Our dealers keep asking for a compact ball screw linear module for small pick-and-place and test machines, sold without a motor. Call it the 86 mm class, 216 mm stroke, 1,000 a year. It has to carry 42 kg lying level, with the load's centre up to 100 mm above the carriage and 100 mm off to any side, or 12 kg standing upright. I want 694 N of thrust at the motor's rated speed, 800 mm/s top speed, 0.01 mm repeatability and C7 lead accuracy. Duty is two shifts indoors, with some dust and oil mist.

Customers bolt on their own 400 W servo: 60 mm square, 1.27 N m at 3,000 rpm, 4,800 rpm at most, 14 mm shaft 30 mm long, 50 mm pilot, M5 on a 70 mm circle at 45°, or M4 on a 60 mm one, 30° off level. The plate under the module often runs on under the motor. The body is 86 mm wide, and the switch mounting may stand out 10 mm more on one side. It bolts down with M6 in three pairs, rows 46 mm apart, pairs 100 mm apart. The load goes on four M6 on a 46 mm square, 46 mm above the base. Keep it under 500 mm long without motor, and under 6.5 kg. People clamp their own switches anywhere along the stroke, home by creeping into the end stop, and want to grease it with a cover on, so leave M3 holes for a cover.

Works cost should stay under €320, or the dealers can't make their margin. We have CNC mills and lathes, surface, profile and cylindrical grinding, hardening, lasers and presses, and good outside foundries, forges, moulders, extruders, sinterers, spring makers and platers. Nobody within reach rolls or grinds threads.

## Design

**What the motor leaves open**

The servo sets the lead. 800 mm/s at 4,800 rpm is 10 mm a turn. A 5 mm lead would need 9,600 rpm. A 20 mm lead would need twice the torque.

At 10 mm and 90% efficiency, 694 N takes 694 × 0.010 / (2π × 0.9) = 1.23 N m of the 1.27 available. Only 0.04 N m is left for preload and seal drag, so both must stay light.

The motor is 60 mm square and must clear the plate under it, so the screw lies at least 30 mm up. I put it at 32. The load pads are fixed at 46, which leaves 14 mm from screw axis to pads.

The worst pitch load is full thrust on a mass 100 mm above the pads, which is 114 mm above the screw: 694 × 0.114 = 79 N m. The 412 N weight, 100 mm off lengthwise, adds 41 N m. I design for 120 N m in pitch. With the load off to one side instead, the 79 N m of pitch stays, the 41 N m becomes roll, and thrust adds 69 N m in yaw.

**Fourteen millimetres for nut and load**

The usual layout has bought rails and blocks, a table, and a bought nut under it. A nut for a 15 mm screw is about 28 to 34 mm across, so its radius alone uses up the 14 mm and no table fits over it.

So the nut's groove is cut straight into the guide block. Its floor is 9.4 mm from the axis, which leaves 3.6 mm of steel under the shallow middle band between the pads. A 20 mm screw would leave about 1 mm. One hardened block also replaces a nut, a nut housing and a table, which the cost aim wants.

Two carriages in tandem would take moments better, but another 105 mm makes the module 545 mm long. One carriage has to do.

**The channel is the rail**

An aluminium channel would need steel raceway inserts, fitted and then ground. A steel U-channel is base and rail at once. It is C45, milled from flat bar, with the raceways induction hardened to 58 HRC and ground to within 0.01 mm of their place from base and reference edges. Milling turns about half the bar into chips. At 340 m a year I accept that and avoid the tooling for a special section.

Each side has one row of 6 mm balls in gothic-arch grooves with 45° contact, so a single row takes load up, down and sideways. The rows are 60 mm apart. The 73 mm block holds 12 loaded balls a side. At 120 N m, 60 N m a side puts about 400 N of vertical load on the end ball, weight included. I estimate the static pitch rating at 670 N m, still to be tested.

The balls return through bores in the block and turn round in moulded acetal end caps. A half spool forms the inner wall of each turn. A spring wire holds each row when the carriage is out of the channel.

**A screw without a thread grinder**

A bought rolled screw would tie the nut's groove to another firm's profile. I cut both grooves here. The screw is hard turned in 15 mm shafting that comes hardened and straight, so no quench follows to spoil the lead, and is then lapped. Stock shafting of this size is hard only to about 1 mm or less and the grooves are 1.3 mm deep, so the bar must be through-hardened bearing steel. The thread and centres at its ends are then cut in hard steel too, which costs tools and time. The nut's groove is chased, case hardened with the 16MnCr5 block, and lapped.

The screw's root is 12.4 mm across, so its grooves run out over the 12 mm journals without marking them. It has two starts, and the nut runs in one of them. With both ends taken as simply supported, a 12.4 mm rod over 353 mm whirls at about 12,000 rpm, well above 4,800.

The nut has one circuit of 3.175 mm balls. An acetal deflector at each end leads them into a return hole 14 mm below the axis. A keel under the block leaves 5.2 mm of steel beneath that hole. About 39 balls share the thrust, 18 N each.

Guide and nut balls are picked one 0.002 mm step tight. That removes backlash at little drag.

**Taking 694 N both ways**

A matched pair of 7001 angular contact bearings, sealed for life, sits in the motor bracket. Catalogues give about 5 kN dynamic for one. The pair is face to face, which forgives a little tilt between bracket and channel. Thrust toward the motor goes through the bore's floor to four M4 screws. Thrust away from it goes through the bearing cover to four M3 screws. The M3 screws take 174 N each. The M4 screws all lie below the screw's axis, so the bracket pries about its lower edge: 694 × 31 / (2 × 19) puts about 570 N on each upper one, well within an M4's clamping force of about 4 kN in class 8.8.

The far end runs in a 6001 that may slide 1 mm. The screw grows about 0.16 mm over 40 K.

The bracket is 87 mm long. A 30 mm motor shaft then ends 7 mm short of the screw's stub, and a coupling bridges the gap in an open window. The bracket is a gravity die casting in A356. Milled from solid, more than half the block would be chips, and a pressure die is too dear for 1,000 a year. The end plate is flat enough to mill from 6061 bar. In cast iron these two pieces, about 230 cm³ together, would add 1.0 kg and bring the module to 6.7 kg.

Each end piece sits on two dowels, one in a round hole and one in a slot, so bearing and nut line up without fitting.

**Dirt, grease and switches**

A rubber seal on a steel plate closes each end of the carriage. It wipes the raceways and both screw grooves. Thin bent steel strips shield the gaps along the flanks.

The grease nipple faces a 7 mm hole in the end plate. With the carriage at the far end its tip is 0.5 mm from the plate, so a gun with a slim nozzle reaches it with a cover on. Grooves of equal length in the cap split the grease between screw and guide rows. Bracket and end plate each have two M3 holes on top for the cover.

An extruded aluminium rail on one flank takes switches on square M3 nuts. The module has no cables of its own.

**Ends of the stroke**

Cover 5, buffer 7, carriage 105, stroke 216 and buffer 7 add up to the 340 mm channel. The polyurethane buffers are for homing only. At 800 mm/s, 43 kg carries 14 J, and stopping that in 3.5 mm would take about 8 kN. Limit switches must catch a full-speed run.

**Assembly and service**

1. Load the nut balls ahead of an arbor, fit the caps, then load the guide balls and their wires.
2. Fit seals and wind in the screw, which pushes the arbor out.
3. Slide carriage and screw into the channel.
4. Clamp the bearings in the bracket and screw it on. The key passes through holes in the motor face.
5. Fit collar and lock nut through the motor opening, then the floating bearing, end plate and switch rail.
6. Grease, run in, and measure torque and backlash.

**Check against the brief**

- Stroke 216 mm, base and load holes, pads at 46 mm, motor pilot and both circles: met.
- Motor clear of the plate: met, by 2 mm.
- Width: met, 86 mm, and 91.5 mm over the switch rail.
- Length: met, 440 mm.
- Mass: met, about 5.7 kg (channel 3.5, carriage 1.0, bracket 0.5, screw 0.4, the rest 0.3).
- 800 mm/s: met at 4,800 rpm. Ball noise and wear at that speed are to be tested.
- 694 N at 3,000 rpm: to be tested. The margin is 0.04 N m, so the drag of seals, bearings and preload must be summed first, and a 400 W motor gives less thrust above 3,000 rpm.
- 42 kg with offset: to be tested. The estimated pitch rating is 670 N m against a load of 120, but that is static and for pitch alone. Pitch, roll and yaw together, and the rolling life of guide, nut and bearings, must be worked out before release. For that the buyer must give the work cycle and the hours wanted.
- 12 kg upright: met for thrust (118 N). The screw drives back, so the motor needs a brake.
- Repeatability 0.01 mm and C7 lead: to be tested.
- Two shifts in dust and mist: to be tested. The slot for the retaining wire, 1.4 mm wide behind each raceway, is not wiped; the end seals need a tongue there.
- Homing on the stops, greasing under a cover, cover holes: met.
- Switches anywhere: met except at the rail's two screws, where a nut holds only by its corners. Its grip there isn't shown; a longer nut would span the opening.
- €320: not costed, and open until every piece and the assembly are priced. The one-piece block, the cast bracket and the moulded caps serve it.

C45 only just reaches 58 HRC, so every hardening batch needs a check.

**Open points**

- The screw's through-hardened bar isn't yet in the model that follows, which asks only for hardened shaft steel. It holds up release, because in stock shafting the balls could run on the soft core.

design.py (build123d, millimetres) builds the pieces and their assembly, and ends with product, the parts list, where each made piece names the folder of its shop programs. Its other words: bodies: what moves as one, the first standing still; joins: how the copies of a body hold; joints: a tree, each at 0 in the pose drawn; flexible: thin and springy; stops: copies that meet at the end of a range; couples: gears, screws, belts and cables; order: each copy with the way it comes from, and how far; show: about six seconds of the product at work; stands: false if it is held, hung or bolted down; mounted: what a wall, door or bench holds; carries: the load of its use; yearly: how many are made in a year; spec: the ratings, loads, sizes and flows of such a product; tools: tool points with their payload; tolerances: datums, sizes and fits that matter, by piece. Part 1 of 2:

FILE: design.py
"""Ball screw linear module, 86 wide, 216 stroke, 10 lead, for a 60 mm servo that the user adds.

x is across, y along the screw away from the motor, z up; y = 0 is the joint of bracket and channel.
"""
from math import acos, atan, copysign, cos, degrees, hypot, pi, radians, sin, sqrt, tan

from build123d import *


# ---- The axis
AXIS_Z = 32
STROKE = 216
CARRIAGE_Y = 108.5
BREAK = 0.3  # edge break and lead-in
ROOT_R = 0.5  # inside corners of hardened and moulded pieces
PITCH = {2.5: 0.45, 3: 0.5, 4: 0.7, 5: 0.8, 6: 1, 12: 1}  # ISO metric; M12 is fine
CORE = {2.5: 2.05, 3: 2.5, 4: 3.3, 5: 4.2, 6: 5}
CLEAR = {2.5: 2.9, 3: 3.4, 4: 4.5, 6: 6.6}
DRILL_POINT = 140

# ---- Channel
CHANNEL_L, CHANNEL_W, CHANNEL_H = 340, 86, 29
FLANK_X, WALL_X = 42.5, 30.5
SHOULDER_X, SHOULDER_ANGLE = 36, 30
FLUTE_Z, FLUTE_H, FLUTE_X = 11, 5, 41.5  # the groove above the reference edge
TROUGH_X, TROUGH_Z = 12.5, 9.5
SLOPE_X, SLOPE_Z, SLOPE_ANGLE, FLOOR_R = 16, 11.3, 12, 4
RELIEF_W, RELIEF_H = 26, 0.5  # under the base
EDGE = 0.5
BASE_X, BASE_YS = 23, (70, 170, 270)
BASE_SPOT_D, BASE_SPOT_Z = 11, 5.5  # counterbores for ISO 4762 M6
SIDE_YS, SIDE_Z, SIDE_DEPTH = (70, 270), 18.5, 5
END_X, END_ZS, END_DEPTH = 38, (5.5, 20), 9  # M4 in both ends
PIN_X, PIN_Z, PIN_D, PIN_L, PIN_IN = 22, 6.5, 4, 12, 7  # ISO 2338 dowels
PIN_TIGHT, PIN_SLIP = 3.98, 4.02  # reamers for a press and a sliding fit
PIN_SLOT_W, PIN_SLOT_PLAY = 4.04, 1  # the dowel on +x sets an end piece; the other only clocks it, in a slot

# ---- Ball guide
CONTACT = 45  # every ball groove is a gothic arch with this contact angle
GUIDE_CONFORMITY, NUT_CONFORMITY = 0.52, 0.53  # flank radius in ball diameters
# Guide and nut balls are grade G10, stocked in steps of 0.002 to 0.02 each side of nominal; each set is picked one step tight, for preload.
GUIDE_BALL = 6
RACE_X, RACE_Z = 30, 22.5
TURN_R, RETURN_D = 5, 6.4
TURN_X, RETURN_X, ROW_Z = RACE_X - TURN_R, RACE_X - 2 * TURN_R, RACE_Z - AXIS_Z
WIRE_D, WIRE_X, WIRE_R, HOOK_X, HOOK_L = 0.8, 33.5, 1.6, 27.3, 3.2
HOOK_SLOT_DEPTH = 2.3  # in each cap: the wire slides along it while its second hook is sprung in
WIRE_SLOT_W, WIRE_SLOT_X, OIL_SLOT_X = 1.4, 34.3, 26.6  # slots in the floors of the raceways of channel and carriage

# ---- Ball screw, right-handed, two starts; lead to grade C7 (0.05 in 300), grooves true to the journals within 0.03
SCREW_D, LEAD, STARTS = 15, 10, 2
NUT_BALL, BALL_CIRCLE_R = 3.175, 7.8
LEAD_ANGLE = degrees(atan(LEAD / (2 * pi * BALL_CIRCLE_R)))
JOURNAL_D, STUB_D, STUB_L, STUB_Y = 12, 10, 18, -50
SHOULDER_Y, THREAD_L, NECK_W, NECK_D = -1, 10, 2, 10.5
SCREW_END_Y, RING_GROOVE_D, RING_GROOVE_W = 351, 11.5, 1.1  # DIN 471 groove
CENTRE_D = 4
BEARING_D, BEARING_W, INNER_RING_D = 28, 8, 17  # 7001 and 6001
COLLAR_D, COLLAR_L, COLLAR_PLAY = 17, 4, 0.05
NUT_AF, NUT_D, NUT_L, NUT_TURN = 19, 22.5, 10, 8
HUB_D, HUB_L = 18, 3
SET_SCREW_Z = (NUT_L - HUB_L) / 2
PAD_D, PAD_L, SET_SCREW_L = 3, 1.2, 4
COLLAR_Y = SHOULDER_Y - 2 * BEARING_W - COLLAR_L

# ---- Motor bracket and end plate
FRAME_W, FRAME_Z = 83, 1
CROWN_W, CROWN_Z, LEDGE_Z = 80, 59.5, 46
LEDGE_H = (FRAME_W - CROWN_W) / 2
COVER_HOLE_X, COVER_HOLE_DEPTH, BRACKET_HOLE_Y = 37, 6, -6
BRACKET_L, BRACKET_TOP, STEP_Y, STEP_DRAFT = 87, 64.5, -14, 7
WINDOW_W, WINDOW_Y0, WINDOW_Y1 = 57, -73.5, -22
ARCH_Z, ARCH_Y0, ARCH_Y1, ARCH_R0, ARCH_R1, WEB_R = 50.5, -72.8, -12.5, 4, 2.5, 2
BEAM_Z, DRAFT = 15, 1.2
SEAT_Y, SEAT_X, SEAT_Z, SEAT_R = -12, 31, 24.5, 3  # flat seats under the screw heads
WASHER_T = 1.2  # DIN 7980 M4
PILOT_D, PILOT_L, THROAT_D, LIP_D = 50, 3.5, 46, 23.5  # 50 H8 pilot of a 60 mm servo flange
MOTOR_HOLES = ((5, 70, 45, 9), (4, 60, 30, 8))  # thread, bolt circle, angle off level, depth
COVER_D, COVER_FLAT, COVER_T, COVER_BORE = 43, 17, 5, 16.5
COVER_GAP = 0.6  # under the flange: a matched pair may be 0.5 short
COVER_CIRCLE, COVER_SPOT_D, COVER_SPOT_H, COVER_DEPTH, SPIGOT_BORE = 35, 6, 3, 8, 23.5
SPIGOT_PLAY = 0.06
PLATE_T, PLATE_R = 9, 3
BOSS_T, BOSS_W, BOSS_TOP, BOSS_R = 13, 60, 52, 4
FLOAT_D, FLOAT_L = 28.02, 9  # the outer ring may slide
PORT_X, PORT_Z, ACCESS_D = 17, 7.5, 7  # grease port, from the screw's axis

# ---- Carriage, heights from the screw's axis
BODY_L, BODY_W = 73, 59
PAD_Z, BAND_Z, BELLY_Z = 14, 13, -16.5
KEEL_W, KEEL_Z, BELLY_EDGE = 22, -21, 1
DATUM_X, DATUM_H, DATUM_EDGE = 30, 6, 1  # a ground strip along the top of each flank
BAND_W, RECESS_W, RECESS_X, RECESS_Z, RECESS_R = 20, 16, 8, 11.5, 3
LOAD_PITCH, LOAD_DEPTH, FLAG_DEPTH = 46, 12, 4
NUT_BORE, NUT_LAND, MOUTH_D, CIRCUIT_TURNS = 16, 32, 20, 3
NUT_RETURN_R, NUT_RETURN_D, BEND_R = 14, 3.6, 4.8  # the balls turn on 1.5 diameters
EASE, EASE_FROM, EASE_TO = 0.15, 38, 18  # the groove deepens between these degrees before each pick-up point, so that balls leave it unloaded
NOTCH_R, NOTCH_GAP, NOTCH_PAST, DEFLECTOR_PLAY = 3.5, 0.1, 1, 0.04  # the notch clears the return hole by the gap, and runs on past it
TAB_R, TAB_X, TAB_Z, TAB_T = 2.6, 9.5, 10, 2
TONGUE_GAP, TONGUE_X, TONGUE_ANGLES, TONGUE_FLARE = 0.25, 3, (15, 58), 20  # clear of the screw's groove; its tip; degrees past the pick-up point
CORING_X, CORING_Y, CORING_W, CORING_L, CORING_DEPTH = 11, 26, 6, 14, 5
SHUT_OFF, GATE_ROOM = 3, 0.6  # lean of a mould's shut-off, and room for a gate's stub
CAP_SCREWS = [(side * x, z) for x, z in ((21, 0), (14, -12)) for side in (1, -1)]
CAP_SCREW_L, CAP_DEPTH = 20, 6
PEGS, PEG_D, PEG_L, PEG_HOLE, PEG_DEPTH = [(side * 24.5, 7) for side in (1, -1)], 2.95, 2.5, 3.1, 3  # set the caps to the ball ways

# A ball leaves the helix on the tangent that runs to the return hole.
PICK_UP = degrees(acos(BALL_CIRCLE_R / NUT_RETURN_R))
TANGENT_L = sqrt(NUT_RETURN_R**2 - BALL_CIRCLE_R**2)
PICK_UP_Y = LEAD * (CIRCUIT_TURNS / 2 - PICK_UP / 360)
RISE = tan(radians(LEAD_ANGLE))
NOTCH_Y = PICK_UP_Y + (TANGENT_L - BEND_R) * RISE - BEND_R / cos(radians(LEAD_ANGLE))
NOTCH_Z = BALL_CIRCLE_R + NUT_RETURN_D / 2 + NOTCH_GAP - NOTCH_R
LOADED_Y, EASED_Y = (PICK_UP_Y - LEAD * angle / 360 for angle in (EASE_FROM, EASE_TO))

# ---- End caps and seals
CAP_T, CAP_DRAFT, PIN_DRAFT = 14.2, 0.6, 0.8
CAP_WALL, CAP_FLOOR, CAP_BORE, PORT_DEPTH = 1.6, 2, 17, 8.5
PLUG_L, NIPPLE_L = 8, 7  # two diameters of thread in the plastic
SCOOP_R, SCOOP_START, DOME_WALL = 2.75, 4, 1.3
SPOOL_R, SPOOL_H, SPOOL_PLAY, SPOOL_GRIP = 2.9, 9.2, 0.05, 0.08  # tight between its ends
GREASE_W, GREASE_H, GREASE_R, BRANCH_R = 1.5, 0.8, 12, 15
NICK_X, NICK_W, NICK_T = -2.5, 6, 0.8
SEAL_PLATE_T, SEAL_PLATE_R, SEAL_T, SEAL_GAP, HEAD_ROOM_D = 0.8, 1, 1, 0.15, 6.4
LIP_PRESS, WIPER_PRESS = 0.15, 0.05  # on the raceways, and on the screw
CARRIAGE_HALF = BODY_L / 2 + CAP_T + SEAL_PLATE_T + SEAL_T
RETAINER_HALF = BODY_L / 2 + CAP_T - WIRE_D / 2 - SPOOL_PLAY
STRIP_T, STRIP_R, STRIP_CORNER, STRIP_Z0, STRIP_Z1 = 0.4, 0.4, 1, -5, -0.2
STRIP_RUNS = ((105, 4), (30, 2.2))  # bend and the flat after it
EAR_X, EAR_Z, EAR_H, EAR_END, EAR_HOLE, EAR_PILOT = 26.5, -2.75, 4.5, 24.3, 2.4, 1.8
BUFFER_D, BUFFER_L, BUFFER_Z = 7, 7, -17.5
STEM_D, STEM_HOLE, STEM_L, BARB_D, BARB_ROOM, BARB_L = 3, 3.1, SEAL_PLATE_T + SEAL_T, 4.5, 4.8, 2.5

# ---- Sensor rail
RAIL_L, RAIL_H, RAIL_T, RAIL_WALL, RAIL_SLOT = 336, 9, 6, 1.1, 4
RAIL_BACK, RAIL_SPOT_D, SUNK_HEAD_D, SUNK = 2.2, 6.2, 5.6, 0.1  # ISO 10642 M2.5 heads lie under the floor, so that M3 nuts slide the whole length

HOME_Y = COVER_T + BUFFER_L + CARRIAGE_HALF
TRAVEL = (HOME_Y - CARRIAGE_Y, HOME_Y + STROKE - CARRIAGE_Y)
END_HOLES = [(side * END_X, z) for z in END_ZS for side in (1, -1)]
PINS, PIN_OUT = [(side * PIN_X, PIN_Z) for side in (1, -1)], PIN_L - PIN_IN + 1
COVER_SCREWS = [(COVER_CIRCLE / 2 * cos(radians(a)), COVER_CIRCLE / 2 * sin(radians(a))) for a in range(45, 360, 90)]
LOAD_HOLES = [(a * LOAD_PITCH / 2, b * LOAD_PITCH / 2) for a in (1, -1) for b in (1, -1)]
LOW, HIGH = (Align.CENTER, Align.MIN), (Align.CENTER, Align.MAX)
STANDING, HANGING = (Align.CENTER, Align.CENTER, Align.MIN), (Align.CENTER, Align.CENTER, Align.MAX)


def across(y, z=0):
    """The plane across the stage at y; its own x and y are x and z, and it faces the motor."""
    return Plane(origin=(0, y, z), x_dir=(1, 0, 0), z_dir=(0, -1, 0))


def facing(way, points):
    """Places at these points whose z looks that way."""
    return [Location(Plane(origin=p, z_dir=way)) for p in points]


def turned(outline):
    """A solid of revolution about z from its (radius, z) corners."""
    return Solid.revolve(Face(Wire.make_polygon([(r, 0, z) for r, z in outline])), 360, Axis.Z)


def drill_tip(d):
    return d / 2 / tan(radians(DRILL_POINT / 2))


def drill_depth(thread, depth):
    """Depth of the tap drill's full diameter under a blind thread."""
    return depth + 2.5 * PITCH[thread]


def tapped(thread, depth):
    """A blind tapped hole that goes down from the origin, with its countersink."""
    r, core, deep = thread / 2, CORE[thread] / 2, drill_depth(thread, depth)
    return turned([(0, 0), (r + BREAK, 0), (r, -BREAK), (r, -depth), (core, -depth), (core, -deep), (0, -deep - drill_tip(2 * core))])


def bored(d, depth, lead_in=BREAK):
    """A flat-bottomed or through hole that goes down from the origin, with its lead-in."""
    return turned([(0, 0), (d / 2 + lead_in, 0), (d / 2, -lead_in), (d / 2, -depth), (0, -depth)])


def drilled(d, depth):
    """A blind hole that ends in the drill's point, with its lead-in."""
    return turned([(0, 0), (d / 2 + BREAK, 0), (d / 2, -BREAK), (d / 2, -depth), (0, -depth - drill_tip(d))])


def countersunk(d):
    return turned([(0, 0), (d / 2 + BREAK, 0), (0, -d / 2 - BREAK)])


def reamed(d, depth):
    """A blind dowel hole over its pilot."""
    pilot = (PIN_D - 0.2) / 2
    return turned([(0, 0), (d / 2 + BREAK, 0), (d / 2, -BREAK), (d / 2, -depth), (pilot, -depth), (pilot, -depth - 1), (0, -depth - 1 - drill_tip(2 * pilot))])


def slotted(depth):
    """A blind dowel slot along x, with its lead-in."""
    with BuildPart() as slot:
        with BuildSketch():
            SlotCenterToCenter(PIN_SLOT_PLAY, PIN_SLOT_W)
        extrude(amount=-depth)
        with BuildSketch():
            SlotCenterToCenter(PIN_SLOT_PLAY, PIN_SLOT_W + 2 * BREAK)
        extrude(amount=BREAK, dir=(0, 0, -1), taper=45)
    return slot.part


def cut(tool, places):
    """Takes the tool out of the piece that is being built, at each place."""
    with Locations(*places):
        add(tool, mode=Mode.SUBTRACT)


def pocket(outline, depth, way=(0, 0, -1), draft=0):
    """The room behind a sketch, with a radius round its floor."""
    with BuildPart() as room:
        extrude(outline, depth, dir=way, taper=draft)
        fillet(room.faces().sort_by(Axis((0, 0, 0), way))[-1].edges(), ROOT_R)
    return room.part


def disc(d):
    with BuildSketch() as outline:
        Circle(d / 2)
    return outline.sketch


def both_sides(half):
    """A symmetric outline from the corners of its right half."""
    return [*half, *((-x, z) for x, z in reversed(half))]


def corners(sketch, *points):
    """The corners of a sketch that lie at these points or at their mirror images."""
    return [v for v in sketch.vertices() if any(hypot(abs(v.X) - abs(x), v.Y - y) < 0.01 for x, y in points)]


def gothic_arch(ball, conformity, slant=0):
    """The room round a ball between two grooves that face each other along x; the section may lie at a slant to their run."""
    r, flank, c, s, wide = ball / 2, conformity * ball, cos(radians(CONTACT)), sin(radians(CONTACT)), 1 / cos(radians(slant))
    back = flank - r
    floor, lip = sqrt(flank**2 - (back * s) ** 2) - back * c, sqrt(flank**2 - (back * c) ** 2) - back * s
    with BuildSketch() as room:
        with BuildLine():
            for a in (1, -1):
                for b in (1, -1):
                    ThreePointArc((a * floor, 0), (a * r * c, b * r * s * wide), (0, b * lip * wide))
        make_face()
    return room.sketch


def ball_groove(length=LEAD, ball=NUT_BALL, out=0, grow=0):
    """A length of the ball groove about z, starting on +x; it may start further out than the ball circle, and grow on its way."""
    with BuildPart() as groove:
        with BuildLine() as path:
            Helix(LEAD, length, BALL_CIRCLE_R + out, cone_angle=degrees(atan(grow / length)))
        with BuildSketch(Plane.XZ):
            with Locations((BALL_CIRCLE_R + out, 0)):
                add(gothic_arch(ball, NUT_CONFORMITY, LEAD_ANGLE))
        sweep(path=path.line, is_frenet=True)
    return groove.part


def on_helix(y, angle=0):
    """Where a length of groove starts at y, in a nut whose groove crosses +z at y = 0, or is turned from there by the angle."""
    return Location(Plane(origin=(0, y, 0), x_dir=(0, 0, 1), z_dir=(0, 1, 0))) * Rotation(0, 0, 360 * y / LEAD + angle)


def raceway_flank(phi):
    """A point of a guide raceway from the ball's centre: toward the floor, and up. phi is 0 at the floor."""
    flank = GUIDE_CONFORMITY * GUIDE_BALL
    return Vector(flank, 0).rotate(Axis.Z, phi) - Vector(flank - GUIDE_BALL / 2, 0).rotate(Axis.Z, CONTACT)


# ================================================================ the frame
def channel_section():
    foot, corner_z = CHANNEL_W / 2, SLOPE_Z + (WALL_X - SLOPE_X) * tan(radians(SLOPE_ANGLE))
    shoulder_z = CHANNEL_H - (FLANK_X - SHOULDER_X) * tan(radians(SHOULDER_ANGLE))
    with BuildSketch() as section:
        Polygon(*both_sides([
            (RELIEF_W / 2, RELIEF_H), (RELIEF_W / 2, 0), (foot - EDGE, 0), (foot, EDGE), (foot, FLUTE_Z),
            (FLUTE_X, FLUTE_Z), (FLUTE_X, FLUTE_Z + FLUTE_H), (FLANK_X, FLUTE_Z + FLUTE_H), (FLANK_X, shoulder_z),
            (SHOULDER_X, CHANNEL_H), (WALL_X + BREAK, CHANNEL_H), (WALL_X, CHANNEL_H - BREAK), (WALL_X, corner_z),
            (SLOPE_X, SLOPE_Z), (TROUGH_X, TROUGH_Z)]), align=None)
        fillet(corners(section, (WALL_X, corner_z), (TROUGH_X, TROUGH_Z), (SLOPE_X, SLOPE_Z)), FLOOR_R)
        with Locations((RACE_X, RACE_Z), (-RACE_X, RACE_Z)):
            add(gothic_arch(GUIDE_BALL, GUIDE_CONFORMITY), mode=Mode.SUBTRACT)
        with Locations((0, RACE_Z)):
            Rectangle(2 * WIRE_SLOT_X, WIRE_SLOT_W, mode=Mode.SUBTRACT)
    return section.sketch


def make_channel():
    """Base and guide rail in one: a raceway is ground into each wall."""
    with BuildPart() as channel:
        extrude(across(0) * channel_section(), -CHANNEL_L)
        base_holes = [(side * BASE_X, y, CHANNEL_H) for y in BASE_YS for side in (1, -1)]
        cut(pocket(disc(BASE_SPOT_D), CHANNEL_H - BASE_SPOT_Z), base_holes)
        with Locations(*base_holes):
            Cylinder(CLEAR[6] / 2, CHANNEL_H, align=HANGING, mode=Mode.SUBTRACT)
        for side in (1, -1):
            cut(tapped(2.5, SIDE_DEPTH), facing((side, 0, 0), [(side * FLANK_X, y, SIDE_Z) for y in SIDE_YS]))
        for y, way in ((0, -1), (CHANNEL_L, 1)):
            cut(tapped(4, END_DEPTH), facing((0, way, 0), [(x, y, z) for x, z in END_HOLES]))
            cut(reamed(PIN_TIGHT, PIN_IN), facing((0, way, 0), [(x, y, z) for x, z in PINS]))
    return channel.part


def bracket_window():
    """The room for the coupling: it opens upward, over a trough in the floor beam."""
    with BuildPart() as room:
        over = 40
        grow = over * tan(radians(DRAFT))
        with BuildSketch(Plane.XY.offset(BRACKET_TOP + over)):
            with Locations((0, WINDOW_Y0 - grow)):
                Rectangle(WINDOW_W + 2 * grow, WINDOW_Y1 - WINDOW_Y0 + 2 * grow, align=LOW)
        extrude(amount=BRACKET_TOP + over, dir=(0, 0, -1), taper=DRAFT)
        with BuildSketch(across(0)):
            with Locations((0, BEAM_Z)):
                Rectangle(FRAME_W, BRACKET_TOP + over, align=LOW)
            with Locations((0, AXIS_Z)):
                Circle(THROAT_D / 2)
        extrude(amount=BRACKET_L, mode=Mode.INTERSECT)
    return room.part


def bracket_arch():
    """The open side on +x: it opens downward, and just meets the window."""
    lean, under = tan(radians(DRAFT)), -10
    inner = WINDOW_W / 2 - (BRACKET_TOP - under) * lean
    y0, y1, rise = ARCH_Y0 - (FRAME_Z - under) * lean, ARCH_Y1 + (FRAME_Z - under) * lean, (ARCH_Z - under) * lean
    with BuildPart() as room:
        with BuildSketch(Plane.XY.offset(under)) as plan:
            Polygon((inner, y0 - 5), (FRAME_W, y0 - 5), (FRAME_W, y1), (inner, y1), align=None)
            fillet(corners(plan, (inner, y1)), WEB_R + rise)
        extrude(amount=BRACKET_TOP, taper=DRAFT)
        with BuildSketch(Plane.YZ) as side:
            Polygon((y0, under), (y1, under), (y1 - rise, ARCH_Z), (y0 + rise, ARCH_Z), align=None)
            fillet(corners(side, (y0 + rise, ARCH_Z)), ARCH_R0)
            fillet(corners(side, (y1 - rise, ARCH_Z)), ARCH_R1)
        extrude(amount=FRAME_W, mode=Mode.INTERSECT)
    return room.part


def bracket_step():
    """The rebate that leaves the rear of the bracket lower and narrower, for a cover."""
    reach, top, lean = FRAME_W / 2 + 6, BRACKET_TOP + 6, tan(radians(STEP_DRAFT))
    crown_foot = CROWN_W / 2 + (CROWN_Z - LEDGE_Z) * tan(radians(DRAFT))
    with BuildPart() as room:
        with BuildSketch(across(6)):
            Polygon(*both_sides([(CROWN_W / 2, CROWN_Z), (crown_foot, LEDGE_Z + FRAME_W / 2 - crown_foot),
                                 (FRAME_W / 2, LEDGE_Z), (reach, LEDGE_Z), (reach + 2, top)]), align=None)
        extrude(amount=30)
        with BuildSketch(Plane.YZ):
            Polygon((STEP_Y + BRACKET_TOP * lean, 0), (3, 0), (6, top), (STEP_Y - 6 * lean, top), align=None)
        extrude(amount=FRAME_W, both=True, mode=Mode.INTERSECT)
    return room.part


def motor_holes(circle, angle):
    return [(a * circle / 2 * cos(radians(angle)), AXIS_Z + b * circle / 2 * sin(radians(angle))) for a in (1, -1) for b in (1, -1)]


def make_motor_bracket():
    """Gravity die casting: motor flange, coupling room and housing of the fixed bearings."""
    front, back = (0, -1, 0), (0, 1, 0)
    with BuildPart() as bracket:
        with BuildSketch(across(0)) as outline:
            with Locations((0, FRAME_Z)):
                Rectangle(FRAME_W, BRACKET_TOP - FRAME_Z, align=LOW)
            chamfer(outline.vertices(), EDGE)
        extrude(amount=BRACKET_L)
        chamfer(bracket.faces().sort_by(Axis.Y)[0].edges(), BREAK)
        arch = bracket_arch()
        add([bracket_window(), arch, arch.mirror(Plane.YZ), bracket_step()], mode=Mode.SUBTRACT)
        with BuildSketch():
            with Locations(*[(side * (SEAT_X + 10), SEAT_Y) for side in (1, -1)]):
                RectangleRounded(20, 10, SEAT_R, align=HIGH)
        extrude(amount=SEAT_Z, mode=Mode.SUBTRACT)
        # motor face
        face = facing(front, [(0, -BRACKET_L, AXIS_Z)])
        cut(bored(PILOT_D, PILOT_L, EDGE), face)
        cut(bored(THROAT_D, BRACKET_L + WINDOW_Y0 + 2), face)
        for thread, circle, angle, depth in MOTOR_HOLES:
            cut(tapped(thread, depth), facing(front, [(x, -BRACKET_L, z) for x, z in motor_holes(circle, angle)]))
        cut(bored(CLEAR[4], BRACKET_L), facing(front, [(x, -BRACKET_L, z) for x, z in END_HOLES]))  # key holes and screw holes in line
        # channel face
        seat = facing(back, [(0, 0, AXIS_Z)])
        cut(bored(BEARING_D, 2 * BEARING_W - SHOULDER_Y), seat)
        cut(bored(LIP_D, 2 - WINDOW_Y1), seat)
        cut(tapped(3, COVER_DEPTH), facing(back, [(x, 0, AXIS_Z + z) for x, z in COVER_SCREWS]))
        cut(reamed(PIN_SLIP, PIN_OUT), facing(back, [(PIN_X, 0, PIN_Z)]))
        cut(slotted(PIN_OUT), [Location((-PIN_X, 0, PIN_Z), (-90, 0, 0))])
        cut(tapped(3, COVER_HOLE_DEPTH), [(side * COVER_HOLE_X, BRACKET_HOLE_Y, CROWN_Z) for side in (1, -1)])
    return bracket.part


def plate_outline():
    with BuildSketch() as outline:
        Polygon(*both_sides([(FRAME_W / 2, FRAME_Z), (FRAME_W / 2, LEDGE_Z), (CROWN_W / 2, LEDGE_Z + LEDGE_H), (CROWN_W / 2, CROWN_Z)]), align=None)
        fillet(corners(outline, (CROWN_W / 2, LEDGE_Z + LEDGE_H)), PLATE_R)
        fillet(corners(outline, (FRAME_W / 2, FRAME_Z), (CROWN_W / 2, CROWN_Z)), EDGE)
    return outline.sketch


def boss_outline():
    with BuildSketch() as outline:
        with Locations((0, FRAME_Z)):
            Rectangle(BOSS_W, BOSS_TOP - FRAME_Z, align=LOW)
        fillet(corners(outline, (BOSS_W / 2, BOSS_TOP)), BOSS_R)
    return outline.sketch


def make_end_plate():
    """Holds the floating bearing; the small hole lets a grease gun reach the nipple."""
    front = (0, -1, 0)
    with BuildPart() as plate:
        extrude(across(0) * plate_outline(), -PLATE_T)
        chamfer(plate.faces().sort_by(Axis.Y)[0].edges(), BREAK)
        extrude(across(PLATE_T) * boss_outline(), PLATE_T - BOSS_T)
        seat = facing(front, [(0, 0, AXIS_Z)])
        cut(bored(FLOAT_D, FLOAT_L), seat)
        cut(bored(LIP_D, BOSS_T), seat)
        cut(bored(ACCESS_D, BOSS_T), facing(front, [(-PORT_X, 0, AXIS_Z + PORT_Z)]))
        cut(bored(CLEAR[4], PLATE_T), facing(front, [(x, 0, z) for x, z in END_HOLES]))
        cut(reamed(PIN_SLIP, PIN_OUT), facing(front, [(PIN_X, 0, PIN_Z)]))
        cut(slotted(PIN_OUT), [Location((-PIN_X, 0, PIN_Z), (90, 0, 0))])
        cut(tapped(3, COVER_HOLE_DEPTH), [(side * COVER_HOLE_X, PLATE_T / 2, CROWN_Z) for side in (1, -1)])
    return plate.part


def make_bearing_cover():
    """Its spigot clamps the outer rings of the fixed bearings; z = 0 is the bracket's face, and -y is up."""
    spigot = (BEARING_D - SPIGOT_PLAY) / 2
    with BuildPart() as cover:
        with BuildSketch(Plane.XZ):
            Polygon((COVER_BORE / 2, COVER_GAP), (SPIGOT_BORE / 2, COVER_GAP), (SPIGOT_BORE / 2, SHOULDER_Y), (spigot - BREAK, SHOULDER_Y),
                    (spigot, SHOULDER_Y + BREAK), (spigot, COVER_GAP), (COVER_D / 2, COVER_GAP), (COVER_D / 2, COVER_T - BREAK),
                    (COVER_D / 2 - BREAK, COVER_T), (COVER_BORE / 2, COVER_T), align=None)
        revolve(axis=Axis.Z)
        with Locations((0, -COVER_FLAT)):
            Box(COVER_D, COVER_D, COVER_D, align=(Align.CENTER, Align.MAX, Align.CENTER), mode=Mode.SUBTRACT)
        with Locations(*[(x, y, COVER_T) for x, y in COVER_SCREWS]):
            CounterBoreHole(CLEAR[3] / 2, COVER_SPOT_D / 2, COVER_SPOT_H)
        with Locations(*facing((0, 0, -1), [(0, -BUFFER_Z, COVER_GAP)])):
            CounterBoreHole(STEM_HOLE / 2, BARB_ROOM / 2, COVER_T - COVER_GAP - STEM_L)
    return cover.part


def rail_section():
    with BuildSketch() as section:
        with Locations((RAIL_T / 2, 0)):
            RectangleRounded(RAIL_T, RAIL_H, 0.4)
        with Locations((RAIL_BACK, 0)):
            RectangleRounded(RAIL_T - RAIL_BACK - RAIL_WALL, RAIL_H - 2 * RAIL_WALL, 0.4, align=(Align.MIN, Align.CENTER), mode=Mode.SUBTRACT)
        with Locations((RAIL_T, 0)):
            Rectangle(RAIL_T, RAIL_SLOT, mode=Mode.SUBTRACT)
    return section.sketch


def make_sensor_rail():
    """A slotted extrusion for the user's limit switches; its back is on x = 0."""
    with BuildPart() as rail:
        extrude(across(0) * rail_section(), RAIL_L / 2, both=True)
        with Locations(*facing((1, 0, 0), [(RAIL_BACK, y - CHANNEL_L / 2, 0) for y in SIDE_YS])):
            Cylinder(RAIL_SPOT_D / 2, RAIL_T, align=STANDING, mode=Mode.SUBTRACT)
            add(bored(CLEAR[2.5], RAIL_BACK, (SUNK_HEAD_D - CLEAR[2.5]) / 2 + SUNK), mode=Mode.SUBTRACT)
    return rail.part


# ================================================================ the screw
def shaft_outline():
    """(radius, z) along the screw from the stub to the far end; z is the stage's y."""
    stub, journal, neck, body, ring = STUB_D / 2, JOURNAL_D / 2, NECK_D / 2, SCREW_D / 2, RING_GROOVE_D / 2
    thread_z, ring_z = STUB_Y + STUB_L, CHANNEL_L + BEARING_W
    neck_z = thread_z + THREAD_L
    return [(stub - EDGE, STUB_Y), (stub, STUB_Y + EDGE), (stub, thread_z), (journal, thread_z + journal - stub),
            (journal, neck_z), (neck, neck_z), (neck, neck_z + NECK_W), (journal - BREAK, neck_z + NECK_W), (journal, neck_z + NECK_W + BREAK),
            (journal, SHOULDER_Y), (body, SHOULDER_Y), (body, CHANNEL_L), (journal, CHANNEL_L),
            (journal, ring_z), (ring, ring_z), (ring, ring_z + RING_GROOVE_W), (journal, ring_z + RING_GROOVE_W),
            (journal, SCREW_END_Y - EDGE), (journal - EDGE, SCREW_END_Y)]


def make_ball_screw():
    centre = CENTRE_D / 2 / tan(radians(30))
    with BuildPart() as screw:
        with BuildSketch(Plane.XZ):
            Polygon((0, STUB_Y + centre), (CENTRE_D / 2, STUB_Y), *shaft_outline(), (CENTRE_D / 2, SCREW_END_Y), (0, SCREW_END_Y - centre), align=None)
        revolve(axis=Axis.Z)
        turn = ball_groove()
        for first in (0, 1):  # turns that meet end to end are cut apart
            cut(turn, [Location((0, 0, k * LEAD), (0, 0, 360 * start / STARTS))
                       for k in range(first - 1, CHANNEL_L // LEAD + 1, 2) for start in range(STARTS)])
    return screw.part


def make_collar():
    with BuildPart() as collar:
        Cylinder(COLLAR_D / 2, COLLAR_L, align=STANDING)
        Hole((JOURNAL_D + COLLAR_PLAY) / 2)
        chamfer(collar.edges().filter_by(GeomType.CIRCLE), BREAK)
    return collar.part


def make_lock_nut():
    """Square nut, M12 x 1, with a set screw in the corner on +x; its round hub bears on the collar."""
    with BuildPart() as nut:
        Cylinder(NUT_D / 2, NUT_L - HUB_L, align=STANDING)
        Cylinder(HUB_D / 2, NUT_L, align=STANDING)
        Hole(JOURNAL_D / 2)
        chamfer(nut.edges().filter_by(GeomType.CIRCLE).filter_by(lambda e: e.center().Z in (0, NUT_L) or e.radius > HUB_D / 2 + BREAK), BREAK)
        Box(NUT_AF, NUT_AF, NUT_L, rotation=(0, 0, 45), align=STANDING, mode=Mode.INTERSECT)
        with Locations(*facing((1, 0, 0), [(0, 0, SET_SCREW_Z)])):
            Cylinder(4 / 2, NUT_D, align=STANDING, mode=Mode.SUBTRACT)  # M4
    return nut.part


def make_thread_pad():
    """Soft slug between the set screw and the shaft's thread."""
    with BuildPart() as pad:
        Cylinder(PAD_D / 2, PAD_L, align=STANDING)
    return pad.part


# ================================================================ the carriage
def block_outline(top, inset=0):
    """The outline that body, caps and seal plates share."""
    x, keel, edge = BODY_W / 2 - inset, KEEL_W / 2 - inset, BELLY_EDGE
    return both_sides([(keel, KEEL_Z + inset), (keel, BELLY_Z + inset), (x - edge, BELLY_Z + inset), (x, BELLY_Z + inset + edge),
                       (x, top - inset - EDGE), (x - EDGE, top - inset)])


def pick_up_plane():
    """The far deflector's place in the body: y along the screw, z out through the pick-up point, x the way that the balls leave."""
    out = Vector(sin(radians(PICK_UP)), 0, -cos(radians(PICK_UP)))
    return Plane(origin=(0, 0, 0), x_dir=Vector(0, 1, 0).cross(out), z_dir=out)


def notch_outline(radius):
    """The slot from the pick-up point to the nut's return hole; its outer wall carries on from the groove's floor."""
    with BuildSketch() as outline:
        SlotArc(Edge.make_line((0, NOTCH_Z), (TANGENT_L + NOTCH_PAST, NOTCH_Z)), 2 * radius)
    return outline.sketch


def tab_outline(radius):
    with BuildSketch() as outline:
        SlotArc(Edge.make_line((TAB_X, NOTCH_Z), (TAB_X, TAB_Z)), 2 * radius)
    return outline.sketch


def make_carriage_body():
    """Guide block and ball nut in one; the origin is on the screw's axis, in the middle."""
    half = BODY_L / 2
    with BuildPart() as body:
        with BuildSketch(across(0)) as section:
            Polygon(*block_outline(PAD_Z - DATUM_EDGE), align=None)
            Polygon(*both_sides([(DATUM_X, PAD_Z - DATUM_H), (DATUM_X, PAD_Z - DATUM_EDGE), (DATUM_X - DATUM_EDGE, PAD_Z)]), align=None)
            fillet(corners(section, (KEEL_W / 2, BELLY_Z)), ROOT_R)
            fillet(corners(section, (BODY_W / 2, PAD_Z - DATUM_H)), ROOT_R - 0.05)
            with Locations((0, BAND_Z)):
                RectangleRounded(BAND_W, PAD_Z, ROOT_R, align=LOW, mode=Mode.SUBTRACT)
            Circle(NUT_BORE / 2, mode=Mode.SUBTRACT)
            for side in (1, -1):
                with Locations((side * RACE_X, ROW_Z)):
                    add(gothic_arch(GUIDE_BALL, GUIDE_CONFORMITY), mode=Mode.SUBTRACT)
                    Rectangle(2 * (RACE_X - OIL_SLOT_X), WIRE_SLOT_W, mode=Mode.SUBTRACT)
                with Locations((side * RETURN_X, ROW_Z)):
                    Circle(RETURN_D / 2, mode=Mode.SUBTRACT)
            with Locations((0, -NUT_RETURN_R)):
                Circle(NUT_RETURN_D / 2, mode=Mode.SUBTRACT)
        extrude(amount=half, both=True)
        # top: load holes in the four pads, and a recess on each side for a sensor flag
        with BuildSketch(mode=Mode.PRIVATE) as flag_recess:
            RectangleRounded(BODY_W / 2, RECESS_W, RECESS_R)
        cut(pocket(flag_recess.sketch, PAD_Z - RECESS_Z), [(side * (RECESS_X + BODY_W / 4), 0, PAD_Z) for side in (1, -1)])
        chamfer(body.edges().filter_by(Axis.X).group_by(Axis.Z)[-1].filter_by_position(Axis.Y, -RECESS_W, RECESS_W), EDGE)
        cut(tapped(6, LOAD_DEPTH), [(x, y, PAD_Z) for x, y in LOAD_HOLES])
        cut(tapped(2.5, FLAG_DEPTH), [(side * LOAD_PITCH / 2, 0, RECESS_Z) for side in (1, -1)])
        # both ends alike
        notch = pick_up_plane() * pocket(across(half) * notch_outline(NOTCH_R), half - NOTCH_Y, (0, -1, 0))
        recess = pick_up_plane() * pocket(across(half) * tab_outline(TAB_R), TAB_T, (0, -1, 0))
        mouth = pocket(disc(MOUTH_D), half - NUT_LAND / 2) + bored(MOUTH_D, 1)
        for way in (1, -1):
            cut(mouth, facing((0, way, 0), [(0, way * half, 0)]))
            cut(tapped(3, CAP_DEPTH), facing((0, way, 0), [(x, way * half, z) for x, z in CAP_SCREWS]))
            cut(drilled(PEG_HOLE, PEG_DEPTH), facing((0, way, 0), [(x, way * half, z) for x, z in PEGS]))
            for x, d in ((RACE_X, GUIDE_BALL), (RETURN_X, RETURN_D)):  # lead-ins for the balls
                cut(countersunk(d), facing((0, way, 0), [(side * x, way * half, ROW_Z) for side in (1, -1)]))
        both_ends = [Rotation(0, 0, 0), Rotation(0, 0, 180)]
        for start, groove in ((0, ball_groove(LOADED_Y / 2)), (LOADED_Y / 2, ball_groove(LOADED_Y / 2)),
                              (LOADED_Y, ball_groove(EASED_Y - LOADED_Y, grow=EASE)), (EASED_Y, ball_groove(LEAD / 2, out=EASE))):
            for end in both_ends:
                cut(groove, [end * on_helix(start)])
        for room in (notch, recess):
            cut(room, both_ends)
    return body.part


def return_path(start=0):
    """The balls' way through a deflector, from x = start on the helix's tangent to the middle of the return hole."""
    with BuildLine(Plane.XY.offset(BALL_CIRCLE_R)) as path:
        FilletPolyline((start, PICK_UP_Y + start * RISE), (TANGENT_L, PICK_UP_Y + TANGENT_L * RISE), (TANGENT_L, 0), radius=BEND_R)
    return path.wire()


def deflector_passage():
    """The ball way: both walls of the bend are in the deflector, and the notch's outer wall closes it."""
    r, high, path = NUT_RETURN_D / 2, NOTCH_R, return_path(-2 * NOTCH_R)
    side = Vector(r, 0).rotate(Axis.Z, -SHUT_OFF)
    top = side.X + (high - side.Y) * tan(radians(SHUT_OFF))
    with BuildPart() as passage:
        with BuildSketch(Plane(origin=(TANGENT_L, 0, BALL_CIRCLE_R), x_dir=(1, 0, 0), z_dir=(0, -1, 0))):
            with BuildLine():
                Polyline(side, (top, high), (-top, high), (-side.X, side.Y))
                ThreePointArc((-side.X, side.Y), (0, -r), side)
            make_face()
        sweep(path=path)
    return passage.part


def tongue():
    """The finger that fills the screw's groove, but for a gap, and lifts the balls out."""
    r, (first, last) = NUT_BALL / 2 - TONGUE_GAP, TONGUE_ANGLES
    side = Vector(0, r).rotate(Axis.Z, TONGUE_FLARE)
    root = side + Vector(r, 0).rotate(Axis.Z, TONGUE_FLARE)
    with BuildPart() as finger:
        with BuildLine() as path:
            Helix(LEAD, LEAD * (last - first) / 360, BALL_CIRCLE_R)
        with BuildSketch(Plane.XZ.shift_origin((BALL_CIRCLE_R, 0, 0))):
            with BuildLine():
                Polyline(side, root, (root.X, -root.Y), (side.X, -side.Y))
                ThreePointArc((side.X, -side.Y), (-r, 0), side)
            make_face()
        sweep(path=path.line, is_frenet=True)
    return (Pos(Y=PICK_UP_Y) * on_helix(LEAD * first / 360) * finger.part).split(Plane.YZ.offset(TONGUE_X))


def screw_room():
    return Solid.make_cylinder(NUT_BORE / 2, BODY_L, Plane(origin=(0, 0, 0), z_dir=(0, 1, 0)))


def deflector_coring():
    with BuildSketch(Plane.XY.offset(NOTCH_Z + NOTCH_R)) as mouth:
        with Locations((CORING_X, CORING_Y)):
            RectangleRounded(CORING_W, CORING_L, CAP_WALL)
    return pocket(mouth.sketch, CORING_DEPTH, draft=PIN_DRAFT)


def make_deflector():
    """Leads the nut's balls from the helix into the return hole. It is moulded across its length, so that it fills its notch
    without draft from end to end; the tab keys it, and the end cap keeps it in."""
    half, radius = BODY_L / 2, NOTCH_R - DEFLECTOR_PLAY
    lean = BODY_L / 4 * tan(radians(CAP_DRAFT))
    with BuildPart() as deflector:
        extrude(across(half) * notch_outline(radius), half - NOTCH_Y)
        chamfer(deflector.faces().sort_by(Axis.Y)[0].edges(), ROOT_R)
        add(pocket(across(half) * tab_outline(TAB_R - DEFLECTOR_PLAY), TAB_T, (0, -1, 0)))
        with BuildSketch(Plane.YZ.shift_origin((0, 0, NOTCH_Z))):  # draft on both ends
            Polygon((NOTCH_Y, 0), (NOTCH_Y + lean, -BODY_L / 4), (half - lean, -BODY_L / 4), (half, 0), (half - lean, BODY_L / 4), (NOTCH_Y + lean, BODY_L / 4), align=None)
        extrude(amount=BODY_L, both=True, mode=Mode.INTERSECT)
        split(bisect_by=Plane.YZ.offset(TANGENT_L + NOTCH_PAST + radius - GATE_ROOM), keep=Keep.BOTTOM)
        add(screw_room(), mode=Mode.SUBTRACT)
        add(tongue())
        add(deflector_passage(), mode=Mode.SUBTRACT)
        add(deflector_coring(), mode=Mode.SUBTRACT)
    return deflector.part


def ball_turn():
    """The half circle in which the guide balls turn, about z through the origin, on the -y side."""
    r = RETURN_D / 2
    with BuildPart() as turn:
        with BuildSketch(Plane.XZ):
            with BuildLine():
                Polyline((TURN_R, r), (0, r + 0.1), (0, -r - 0.1), (TURN_R, -r))
                ThreePointArc((TURN_R, -r), (TURN_R + r, 0), (TURN_R, r))
            make_face()
        revolve(axis=Axis.Z)
        Cylinder(SPOOL_R + SPOOL_PLAY, SPOOL_H - SPOOL_GRIP)
        Cylinder(SPOOL_R / 2, SPOOL_H + 2 * GATE_ROOM)
        split(bisect_by=Plane.XZ)
    return turn.part


def grease_ways():
    """Grooves in the cap's inner face, closed by the body. One leads from the port to a fork under the screw; from there three ways
    of one length and section go to the two ball turns and to the nut's mouth, so that each gets a third."""
    fork, foot, outlet = Vector(0, -GREASE_R), Vector(0, -BRANCH_R), Vector(RETURN_X - RETURN_D / 2 + GREASE_H, ROW_Z)
    bend = outlet.normalized() * BRANCH_R
    length = BRANCH_R * radians(foot.get_angle(bend)) + outlet.length - GREASE_H - GREASE_R
    round_nut = degrees((length - GREASE_R + MOUTH_D / 2) / GREASE_R)
    leaves = fork.rotate(Axis.Z, -round_nut)
    runs = [Edge.make_line((PORT_X, PORT_Z), (GREASE_R, 0)), Edge.make_three_point_arc((GREASE_R, 0), fork, leaves), Edge.make_line(leaves, (0, 0)),
            Edge.make_three_point_arc(bend, foot, (-bend.X, bend.Y)), *(Edge.make_line((s * bend.X, bend.Y), (s * outlet.X, outlet.Y)) for s in (1, -1))]
    with BuildPart() as ways:
        with BuildSketch(across(0)):
            for run in runs:
                SlotArc(run, GREASE_W)
            with Locations((fork + foot) / 2):
                Rectangle(2 * GREASE_W, BRANCH_R - GREASE_R)  # the two ways to the guide share this stretch
            Circle(CAP_BORE / 2 - 1, mode=Mode.SUBTRACT)
        extrude(amount=GREASE_H)
    return ways.part


def cap_pockets():
    """Coring in the cap's outer face, right half: the corners of each pocket, and its depth."""
    x, top, deep = BODY_W / 2 - CAP_WALL, BAND_Z - CAP_WALL, CAP_T - CAP_FLOOR
    return [([(20.6, 3.5), (23.9, 2.2), (24.9, -0.4), (x, -0.4), (x, top), (18.6, top), (20.6, 8)], deep),
            ([(1.5, top), (1.5, 9.6), (5.5, 8.4), (9.2, 4.8), (10.3, 0), (9.2, -4.8), (9.8, -7.6), (15, -7.6), (16, -5.2), (21.2, -5.2), (21.2, -3.2),
              (17.5, -3.2), (17.5, 3.5), (13.8, 5.5), (13.8, 8), (16, top)], deep),
            ([(4, KEEL_Z + CAP_WALL), (KEEL_W / 2 - CAP_WALL, KEEL_Z + CAP_WALL), (KEEL_W / 2 - CAP_WALL, -15), (10.4, -9.4), (7.5, -8), (3, -10.2)], deep),
            ([(17.6, BELLY_Z + CAP_WALL), (x, BELLY_Z + CAP_WALL), (x, -5), (24.8, -5), (23.8, -3.2), (17.6, -3.2)], CAP_T - TURN_R)]


def cap_moulding():
    outer, taper = across(-CAP_T), CAP_T * tan(radians(CAP_DRAFT))
    dome = Solid.make_torus(TURN_R, RETURN_D / 2 + DOME_WALL, Plane(origin=(TURN_X, 0, ROW_Z))) & Solid.make_box(
        BODY_W / 2 - CAP_WALL / 2, CAP_T, -KEEL_Z, Plane(origin=(0, -CAP_T - CAP_FLOOR, KEEL_Z)))
    with BuildPart() as cap:
        with BuildSketch(across(0)):
            Polygon(*block_outline(BAND_Z), align=None)
        extrude(amount=CAP_T, taper=CAP_DRAFT)
        with Locations(*facing((0, -1, 0), [(side * RACE_X, -SCOOP_START, ROW_Z) for side in (1, -1)])):
            Cone(SCOOP_R, SCOOP_R - taper, CAP_T - SCOOP_START, align=STANDING)  # scoops
        with Locations(*facing((0, 1, 0), [(x, 0, z) for x, z in PEGS])):
            Cone(PEG_D / 2, PEG_D / 2 - PEG_L * tan(radians(PIN_DRAFT)), PEG_L, align=STANDING)
        for outline, depth in cap_pockets():
            with BuildSketch(outer, mode=Mode.PRIVATE) as mouth:
                Polygon(*outline, align=None)
                fillet(mouth.vertices(), CAP_WALL / 2)
            coring = pocket(mouth.sketch, depth, (0, 1, 0), CAP_DRAFT)
            add([coring, coring.mirror(Plane.YZ)], mode=Mode.SUBTRACT)
        add([dome, dome.mirror(Plane.YZ)])  # the wall over each ball turn
        holes = [((0, 0), CAP_BORE, CAP_T), ((-PORT_X, PORT_Z), 3, CAP_T - CAP_FLOOR), ((PORT_X, PORT_Z), CORE[3], CAP_T),
                 ((0, BUFFER_Z), BARB_ROOM, CAP_T - CAP_FLOOR), ((0, -12.3), 3, CAP_T - CAP_FLOOR),
                 *((at, CLEAR[3] + 0.3, CAP_T) for at in CAP_SCREWS), *(((side * EAR_X, EAR_Z), EAR_PILOT, CAP_T) for side in (1, -1))]
        add([Solid.make_cone(d / 2, d / 2 - depth * tan(radians(PIN_DRAFT)), depth, Plane(origin=(x, -CAP_T, z), z_dir=(0, 1, 0)))
             for (x, z), d, depth in holes], mode=Mode.SUBTRACT)
        cut(ball_turn(), [(side * TURN_X, 0, ROW_Z) for side in (1, -1)])
        add(grease_ways(), mode=Mode.SUBTRACT)
        with Locations(*[(side * RACE_X, -CAP_T, ROW_Z) for side in (1, -1)]):
            Box(2 * (RACE_X - HOOK_X) + 1, 2 * HOOK_SLOT_DEPTH, WIRE_D + 0.2, mode=Mode.SUBTRACT)  # the retainer's slot
        with Locations((NICK_X, 0, BAND_Z)):
            Box(NICK_W, 2 * NICK_T, 2 * NICK_T, mode=Mode.SUBTRACT)  # the nick at the joint with the body
    return cap.part

def make_end_cap():
    """Turns the guide balls round; its inner face is y = 0, and it lies toward the motor."""
    with BuildPart() as cap:
        add(cap_moulding())
        cut(tapped(3, PORT_DEPTH), facing((0, -1, 0), [(PORT_X, -CAP_T, PORT_Z)]))
    return cap.part


def make_return_guide():
    """Half a spool: the inner wall of a ball turn. Its cap holds it by its ends until the body shuts it in."""
    with BuildPart() as guide:
        with BuildSketch(Plane.XZ) as section:
            Rectangle(SPOOL_R, SPOOL_H, align=(Align.MIN, Align.CENTER))
            chamfer(section.vertices().group_by(Axis.X)[-1], BREAK)
            with Locations((TURN_R, 0)):
                Circle(RETURN_D / 2, mode=Mode.SUBTRACT)
        revolve(axis=Axis.Z, revolution_arc=180)
    return guide.part


def seal_plate_holes():
    """(x, z, diameter)"""
    return [(0, 0, CAP_BORE), (0, BUFFER_Z, STEM_HOLE), *((x, z, CLEAR[3]) for x, z in [*CAP_SCREWS, (PORT_X, PORT_Z)]),
            *((side * EAR_X, EAR_Z, EAR_HOLE) for side in (1, -1))]


def make_seal_plate():
    """Steel back of an end seal; it lies on the cap."""
    keel = KEEL_W / 2 - STRIP_R
    with BuildPart() as plate:
        with BuildSketch() as outline:
            Polygon(*block_outline(BAND_Z, STRIP_R), align=None)
            fillet(corners(outline, (keel, KEEL_Z + STRIP_R), (keel, BELLY_Z + STRIP_R)), SEAL_PLATE_R)
            for x, z, d in seal_plate_holes():
                with Locations((x, z)):
                    Circle(d / 2, mode=Mode.SUBTRACT)
        extrude(amount=SEAL_PLATE_T)
    return plate.part


def wiped_screw():
    """The screw where it passes an end seal, less the rubber's squeeze."""
    face = BODY_L / 2 + CAP_T
    with BuildPart() as screw:
        Cylinder(SCREW_D / 2 - WIPER_PRESS, LEAD / 4, align=STANDING)
        cut(ball_groove(ball=NUT_BALL + 2 * WIPER_PRESS),
            [across(-face).location.inverse() * on_helix(-CARRIAGE_HALF - LEAD / 2, 360 * start / STARTS) for start in range(STARTS)])
    return screw.part


def make_end_seal():
    """Rubber bonded to the seal plate: two lips wipe the raceways, the bore has the screw's form and wipes its lands and both grooves,
    and the rest runs just clear of the channel."""
    wall, x = WALL_X - SEAL_GAP, BODY_W / 2 - 0.1
    lift = SEAL_GAP + 0.1 - AXIS_Z
    corner_z = SLOPE_Z + (wall - SLOPE_X) * tan(radians(SLOPE_ANGLE)) + lift
    notch_x, notch_z0, notch_z1 = EAR_END - 1.5, STRIP_Z0 - 0.3, STRIP_Z0 + EAR_H + 0.5
    with BuildPart() as seal:
        with BuildSketch(Plane.XY.offset(SEAL_PLATE_T)) as outline:
            Polygon(*both_sides([(TROUGH_X, TROUGH_Z + lift), (SLOPE_X, SLOPE_Z + lift), (wall, corner_z), (wall, notch_z0), (notch_x, notch_z0),
                                 (notch_x, notch_z1), (x, notch_z1), (x, BAND_Z - 0.1)]), align=None)
            fillet(corners(outline, (wall, corner_z)), FLOOR_R)
            fillet(corners(outline, (x, BAND_Z - 0.1)), EDGE)
            with Locations((RACE_X, ROW_Z), (-RACE_X, ROW_Z)):
                Circle(GUIDE_BALL / 2 + LIP_PRESS)
            with Locations(*CAP_SCREWS, (PORT_X, PORT_Z)):
                Circle(HEAD_ROOM_D / 2, mode=Mode.SUBTRACT)
            with Locations((0, BUFFER_Z)):
                Circle(STEM_HOLE / 2, mode=Mode.SUBTRACT)
        extrude(amount=SEAL_T)
        add(wiped_screw(), mode=Mode.SUBTRACT)
    return seal.part


def make_side_seal():
    """Shields the gap between the carriage's +x flank and the channel; an ear at each end wraps the seal plate."""
    x, end = BODY_W / 2 + STRIP_T / 2, BODY_L / 2 + CAP_T + SEAL_PLATE_T + STRIP_T / 2
    bend = STRIP_R + STRIP_T / 2
    with BuildPart() as strip:
        with BuildSketch(across(0)):
            with BuildLine() as line:
                run = Line((x, STRIP_Z0), (x, STRIP_Z1))
                for angle, length in STRIP_RUNS:
                    arc = JernArc(run @ 1, run % 1, bend, -angle)
                    run = Line(arc @ 1, arc @ 1 + (arc % 1) * length)
            trace(line_width=STRIP_T)
        extrude(amount=end - bend - STRIP_T, both=True)
        fillet(strip.faces().sort_by(Axis.X)[-1].edges().sort_by(SortBy.LENGTH)[:2], STRIP_CORNER)
        with BuildSketch(Plane.XY.offset(STRIP_Z0)):
            with BuildLine():
                FilletPolyline((EAR_END, -end), (x, -end), (x, end), (EAR_END, end), radius=bend)
            trace(line_width=STRIP_T)
        extrude(amount=EAR_H)
        with Locations(*facing((0, 1, 0), [(EAR_X, 0, EAR_Z)])):
            Cylinder(EAR_HOLE / 2, 3 * end, mode=Mode.SUBTRACT)
    return strip.part


def make_ball_retainer():
    """Keeps a row of balls on the carriage when it is out of the channel; it hooks into both caps, and the seal plates shut it in."""
    y = RETAINER_HALF
    with BuildPart() as wire:
        with BuildLine() as path:
            FilletPolyline((HOOK_X, HOOK_L - y), (HOOK_X, -y), (WIRE_X, -y), (WIRE_X, y), (HOOK_X, y), (HOOK_X, y - HOOK_L), radius=WIRE_R)
        with BuildSketch(Plane(origin=(HOOK_X, HOOK_L - y, 0), z_dir=(0, -1, 0))):
            Circle(WIRE_D / 2)
        sweep(path=path.line)
    return wire.part


def strung(path, ball):
    """Centres of as many balls as fit round a closed path, with the slack shared between them."""
    def march(pitch):
        s, centres = 0, [path @ 0]
        while True:
            s += pitch
            while s < path.length and (short := pitch - (path @ (s / path.length) - centres[-1]).length) > 0.001:
                s += short
            if s > path.length - ball:
                return centres, path.length - s
            centres.append(path @ (s / path.length))
    centres, slack = march(ball)
    return march(ball + max(slack - 0.1, 0) / len(centres))[0]


def guide_circuit():
    """Ball centres on the +x side of the carriage."""
    half = BODY_L / 2
    with BuildLine(Plane.XY.offset(ROW_Z)) as path:
        Line((RACE_X, -half), (RACE_X, half))
        ThreePointArc((RACE_X, half), (TURN_X, half + TURN_R), (RETURN_X, half))
        Line((RETURN_X, half), (RETURN_X, -half))
        ThreePointArc((RETURN_X, -half), (TURN_X, -half - TURN_R), (RACE_X, -half))
    return strung(path.wire(), GUIDE_BALL)


def nut_circuit():
    """Ball centres in the nut: helix, far deflector, return hole, near deflector."""
    helix = on_helix(-PICK_UP_Y) * Edge.make_helix(LEAD, 2 * PICK_UP_Y, BALL_CIRCLE_R)
    way_out = pick_up_plane() * return_path()
    return strung(Wire([helix, *way_out.edges(), *way_out.rotate(Axis.Z, 180).edges()]), NUT_BALL)


# ================================================================ standard parts
def socket(af, top, depth):
    with BuildSketch(Plane.XY.offset(top)) as key:
        RegularPolygon(af / 2, 6, major_radius=False)
    return Solid.extrude(key.sketch.face(), (0, 0, -depth))


def shank(d, length):
    return [(0, -length), (0.38 * d, -length), (d / 2, 0.12 * d - length), (d / 2, 0)]


def make_cap_screw(d, length):
    """ISO 4762"""
    head, af = {3: (5.5, 2.5), 4: (7, 3)}[d]
    with BuildPart() as screw:
        add(turned([*shank(d, length), (head / 2, 0), (head / 2, 0.9 * d), (head / 2 - 0.1 * d, d), (0, d)]))
        add(socket(af, d, 0.55 * d), mode=Mode.SUBTRACT)
    return screw.part


def domed(d, length, head, high, rim, crown):
    with BuildPart() as screw:
        with BuildSketch(Plane.XZ):
            with BuildLine():
                Polyline((crown, high), (0, high), *shank(d, length), (head / 2, 0), (head / 2, rim))
                RadiusArc((head / 2, rim), (crown, high), -0.55 * head)
            make_face()
        revolve(axis=Axis.Z)
    return screw.part


def make_button_screw(length):
    """ISO 7380 M3"""
    with BuildPart() as screw:
        add(domed(3, length, 5.7, 1.65, 0.25, 1.3))
        add(socket(2, 1.65, 1), mode=Mode.SUBTRACT)
    return screw.part


def make_sunk_screw(length):
    """ISO 10642 M2.5"""
    with BuildPart() as screw:
        add(turned([*shank(2.5, length)[:-1], (2.5 / 2, (2.5 - SUNK_HEAD_D) / 2), (SUNK_HEAD_D / 2, 0), (0, 0)]))
        add(socket(1.5, 0, 1), mode=Mode.SUBTRACT)
    return screw.part


def make_tapping_screw():
    """Pan head, 2.2 x 6.5"""
    with BuildPart() as screw:
        add(domed(2.2, 6.5, 4.2, 1.8, 0.9, 1.3))
        with Locations((0, 0, 1.8)):
            Box(2.2, 0.5, 2, mode=Mode.SUBTRACT)
            Box(0.5, 2.2, 2, mode=Mode.SUBTRACT)
    return screw.part


def make_set_screw():
    """ISO 4026 M4"""
    with BuildPart() as screw:
        add(turned([*shank(4, SET_SCREW_L), (0, 0)]))
        add(socket(2, 0, 1.5), mode=Mode.SUBTRACT)
    return screw.part


def make_spring_washer():
    """DIN 7980 M4, pressed flat"""
    with BuildPart() as washer:
        Cylinder(7 / 2, WASHER_T, align=STANDING)
        Hole(4.1 / 2)
        Box(7, 0.3, WASHER_T, align=(Align.MIN, Align.CENTER, Align.MIN), mode=Mode.SUBTRACT)
    return washer.part


def make_dowel():
    with BuildPart() as pin:
        Cylinder(PIN_D / 2, PIN_L, align=STANDING)
        chamfer(pin.edges().filter_by(GeomType.CIRCLE), 0.4)
    return pin.part


def make_ball(d):
    with BuildPart() as ball:
        Sphere(d / 2)
    return ball.part


def make_inner_ring():
    with BuildPart() as ring:
        Cylinder(INNER_RING_D / 2, BEARING_W, align=STANDING)
        Hole(JOURNAL_D / 2)
        chamfer(ring.edges().filter_by(GeomType.CIRCLE).group_by(SortBy.RADIUS)[0], BREAK)
    return ring.part


def make_outer_ring():
    """With its balls and what closes both sides: shields on the 6001, lip seals on the 7001."""
    bore, r, w = INNER_RING_D / 2 + 0.05, BEARING_D / 2, BEARING_W
    face = [(bore, 0.6), (bore + 0.8, 0.6), (bore + 1.2, 0.25), (r - 3, 0.25), (r - 2.6, 0.7), (r - 2, 0.7), (r - 2, 0), (r - BREAK, 0), (r, BREAK)]
    with BuildPart() as ring:
        add(turned([*face, *((a, w - z) for a, z in reversed(face))]))
    return ring.part


def make_snap_ring():
    """DIN 471, 12 x 1"""
    with BuildPart() as ring:
        with BuildSketch():
            with Locations((0, -0.4)):
                Circle(7.4)
            with Locations((1.9, 7.2), (-1.9, 7.2)):
                Circle(1.6)
                Circle(0.8, mode=Mode.SUBTRACT)
            Circle(RING_GROOVE_D / 2, mode=Mode.SUBTRACT)
            Rectangle(0.8, 10, align=LOW, mode=Mode.SUBTRACT)
        extrude(amount=1)
    return ring.part


def make_grease_nipple():
    with BuildPart() as nipple:
        add(turned([*shank(3, NIPPLE_L), (1.5, 5), (2, 5.6), (2, 6.6), (1.2, 7.5), (0, 7.5)]))
        with BuildSketch():
            RegularPolygon(5 / 2, 6, major_radius=False)
        extrude(amount=4.2)
        Hole(0.5)
    return nipple.part


def make_buffer():
    """Push-in bumper; its barb snaps out behind the wall."""
    tip = -STEM_L - BARB_L
    with BuildPart() as buffer:
        add(turned([(0, tip), (STEM_D / 2 - EDGE, tip), (BARB_D / 2, -STEM_L - BARB_L / 3), (BARB_D / 2, -STEM_L), (STEM_D / 2, -STEM_L), (STEM_D / 2, 0),
                    (BUFFER_D / 2, 0), (BUFFER_D / 2, BUFFER_L - EDGE), (BUFFER_D / 2 - EDGE, BUFFER_L), (0, BUFFER_L)]))
    return buffer.part


if __name__ == "__main__":
    to_motor, to_far = (0, -1, 0), (0, 1, 0)
    on_axis = Location((0, 0, AXIS_Z), (-90, 0, 0))  # z of a turned piece along +y
    nut_place = on_axis * Location((0, 0, COLLAR_Y - NUT_L), (0, 0, 225 + NUT_TURN))
    pad_place = nut_place * Location((JOURNAL_D / 2, 0, SET_SCREW_Z), (0, 90, 0))
    carriage = Location((0, CARRIAGE_Y, AXIS_Z))
    ends = [carriage, carriage * Rotation(0, 0, 180)]  # toward the motor, and away from it
    caps = [end * Location((0, -BODY_L / 2, 0)) for end in ends]
    seals = [cap * across(-CAP_T).location for cap in caps]
    plate_face = Location((0, 0, SEAL_PLATE_T))
    guide_balls, nut_balls = guide_circuit(), nut_circuit()
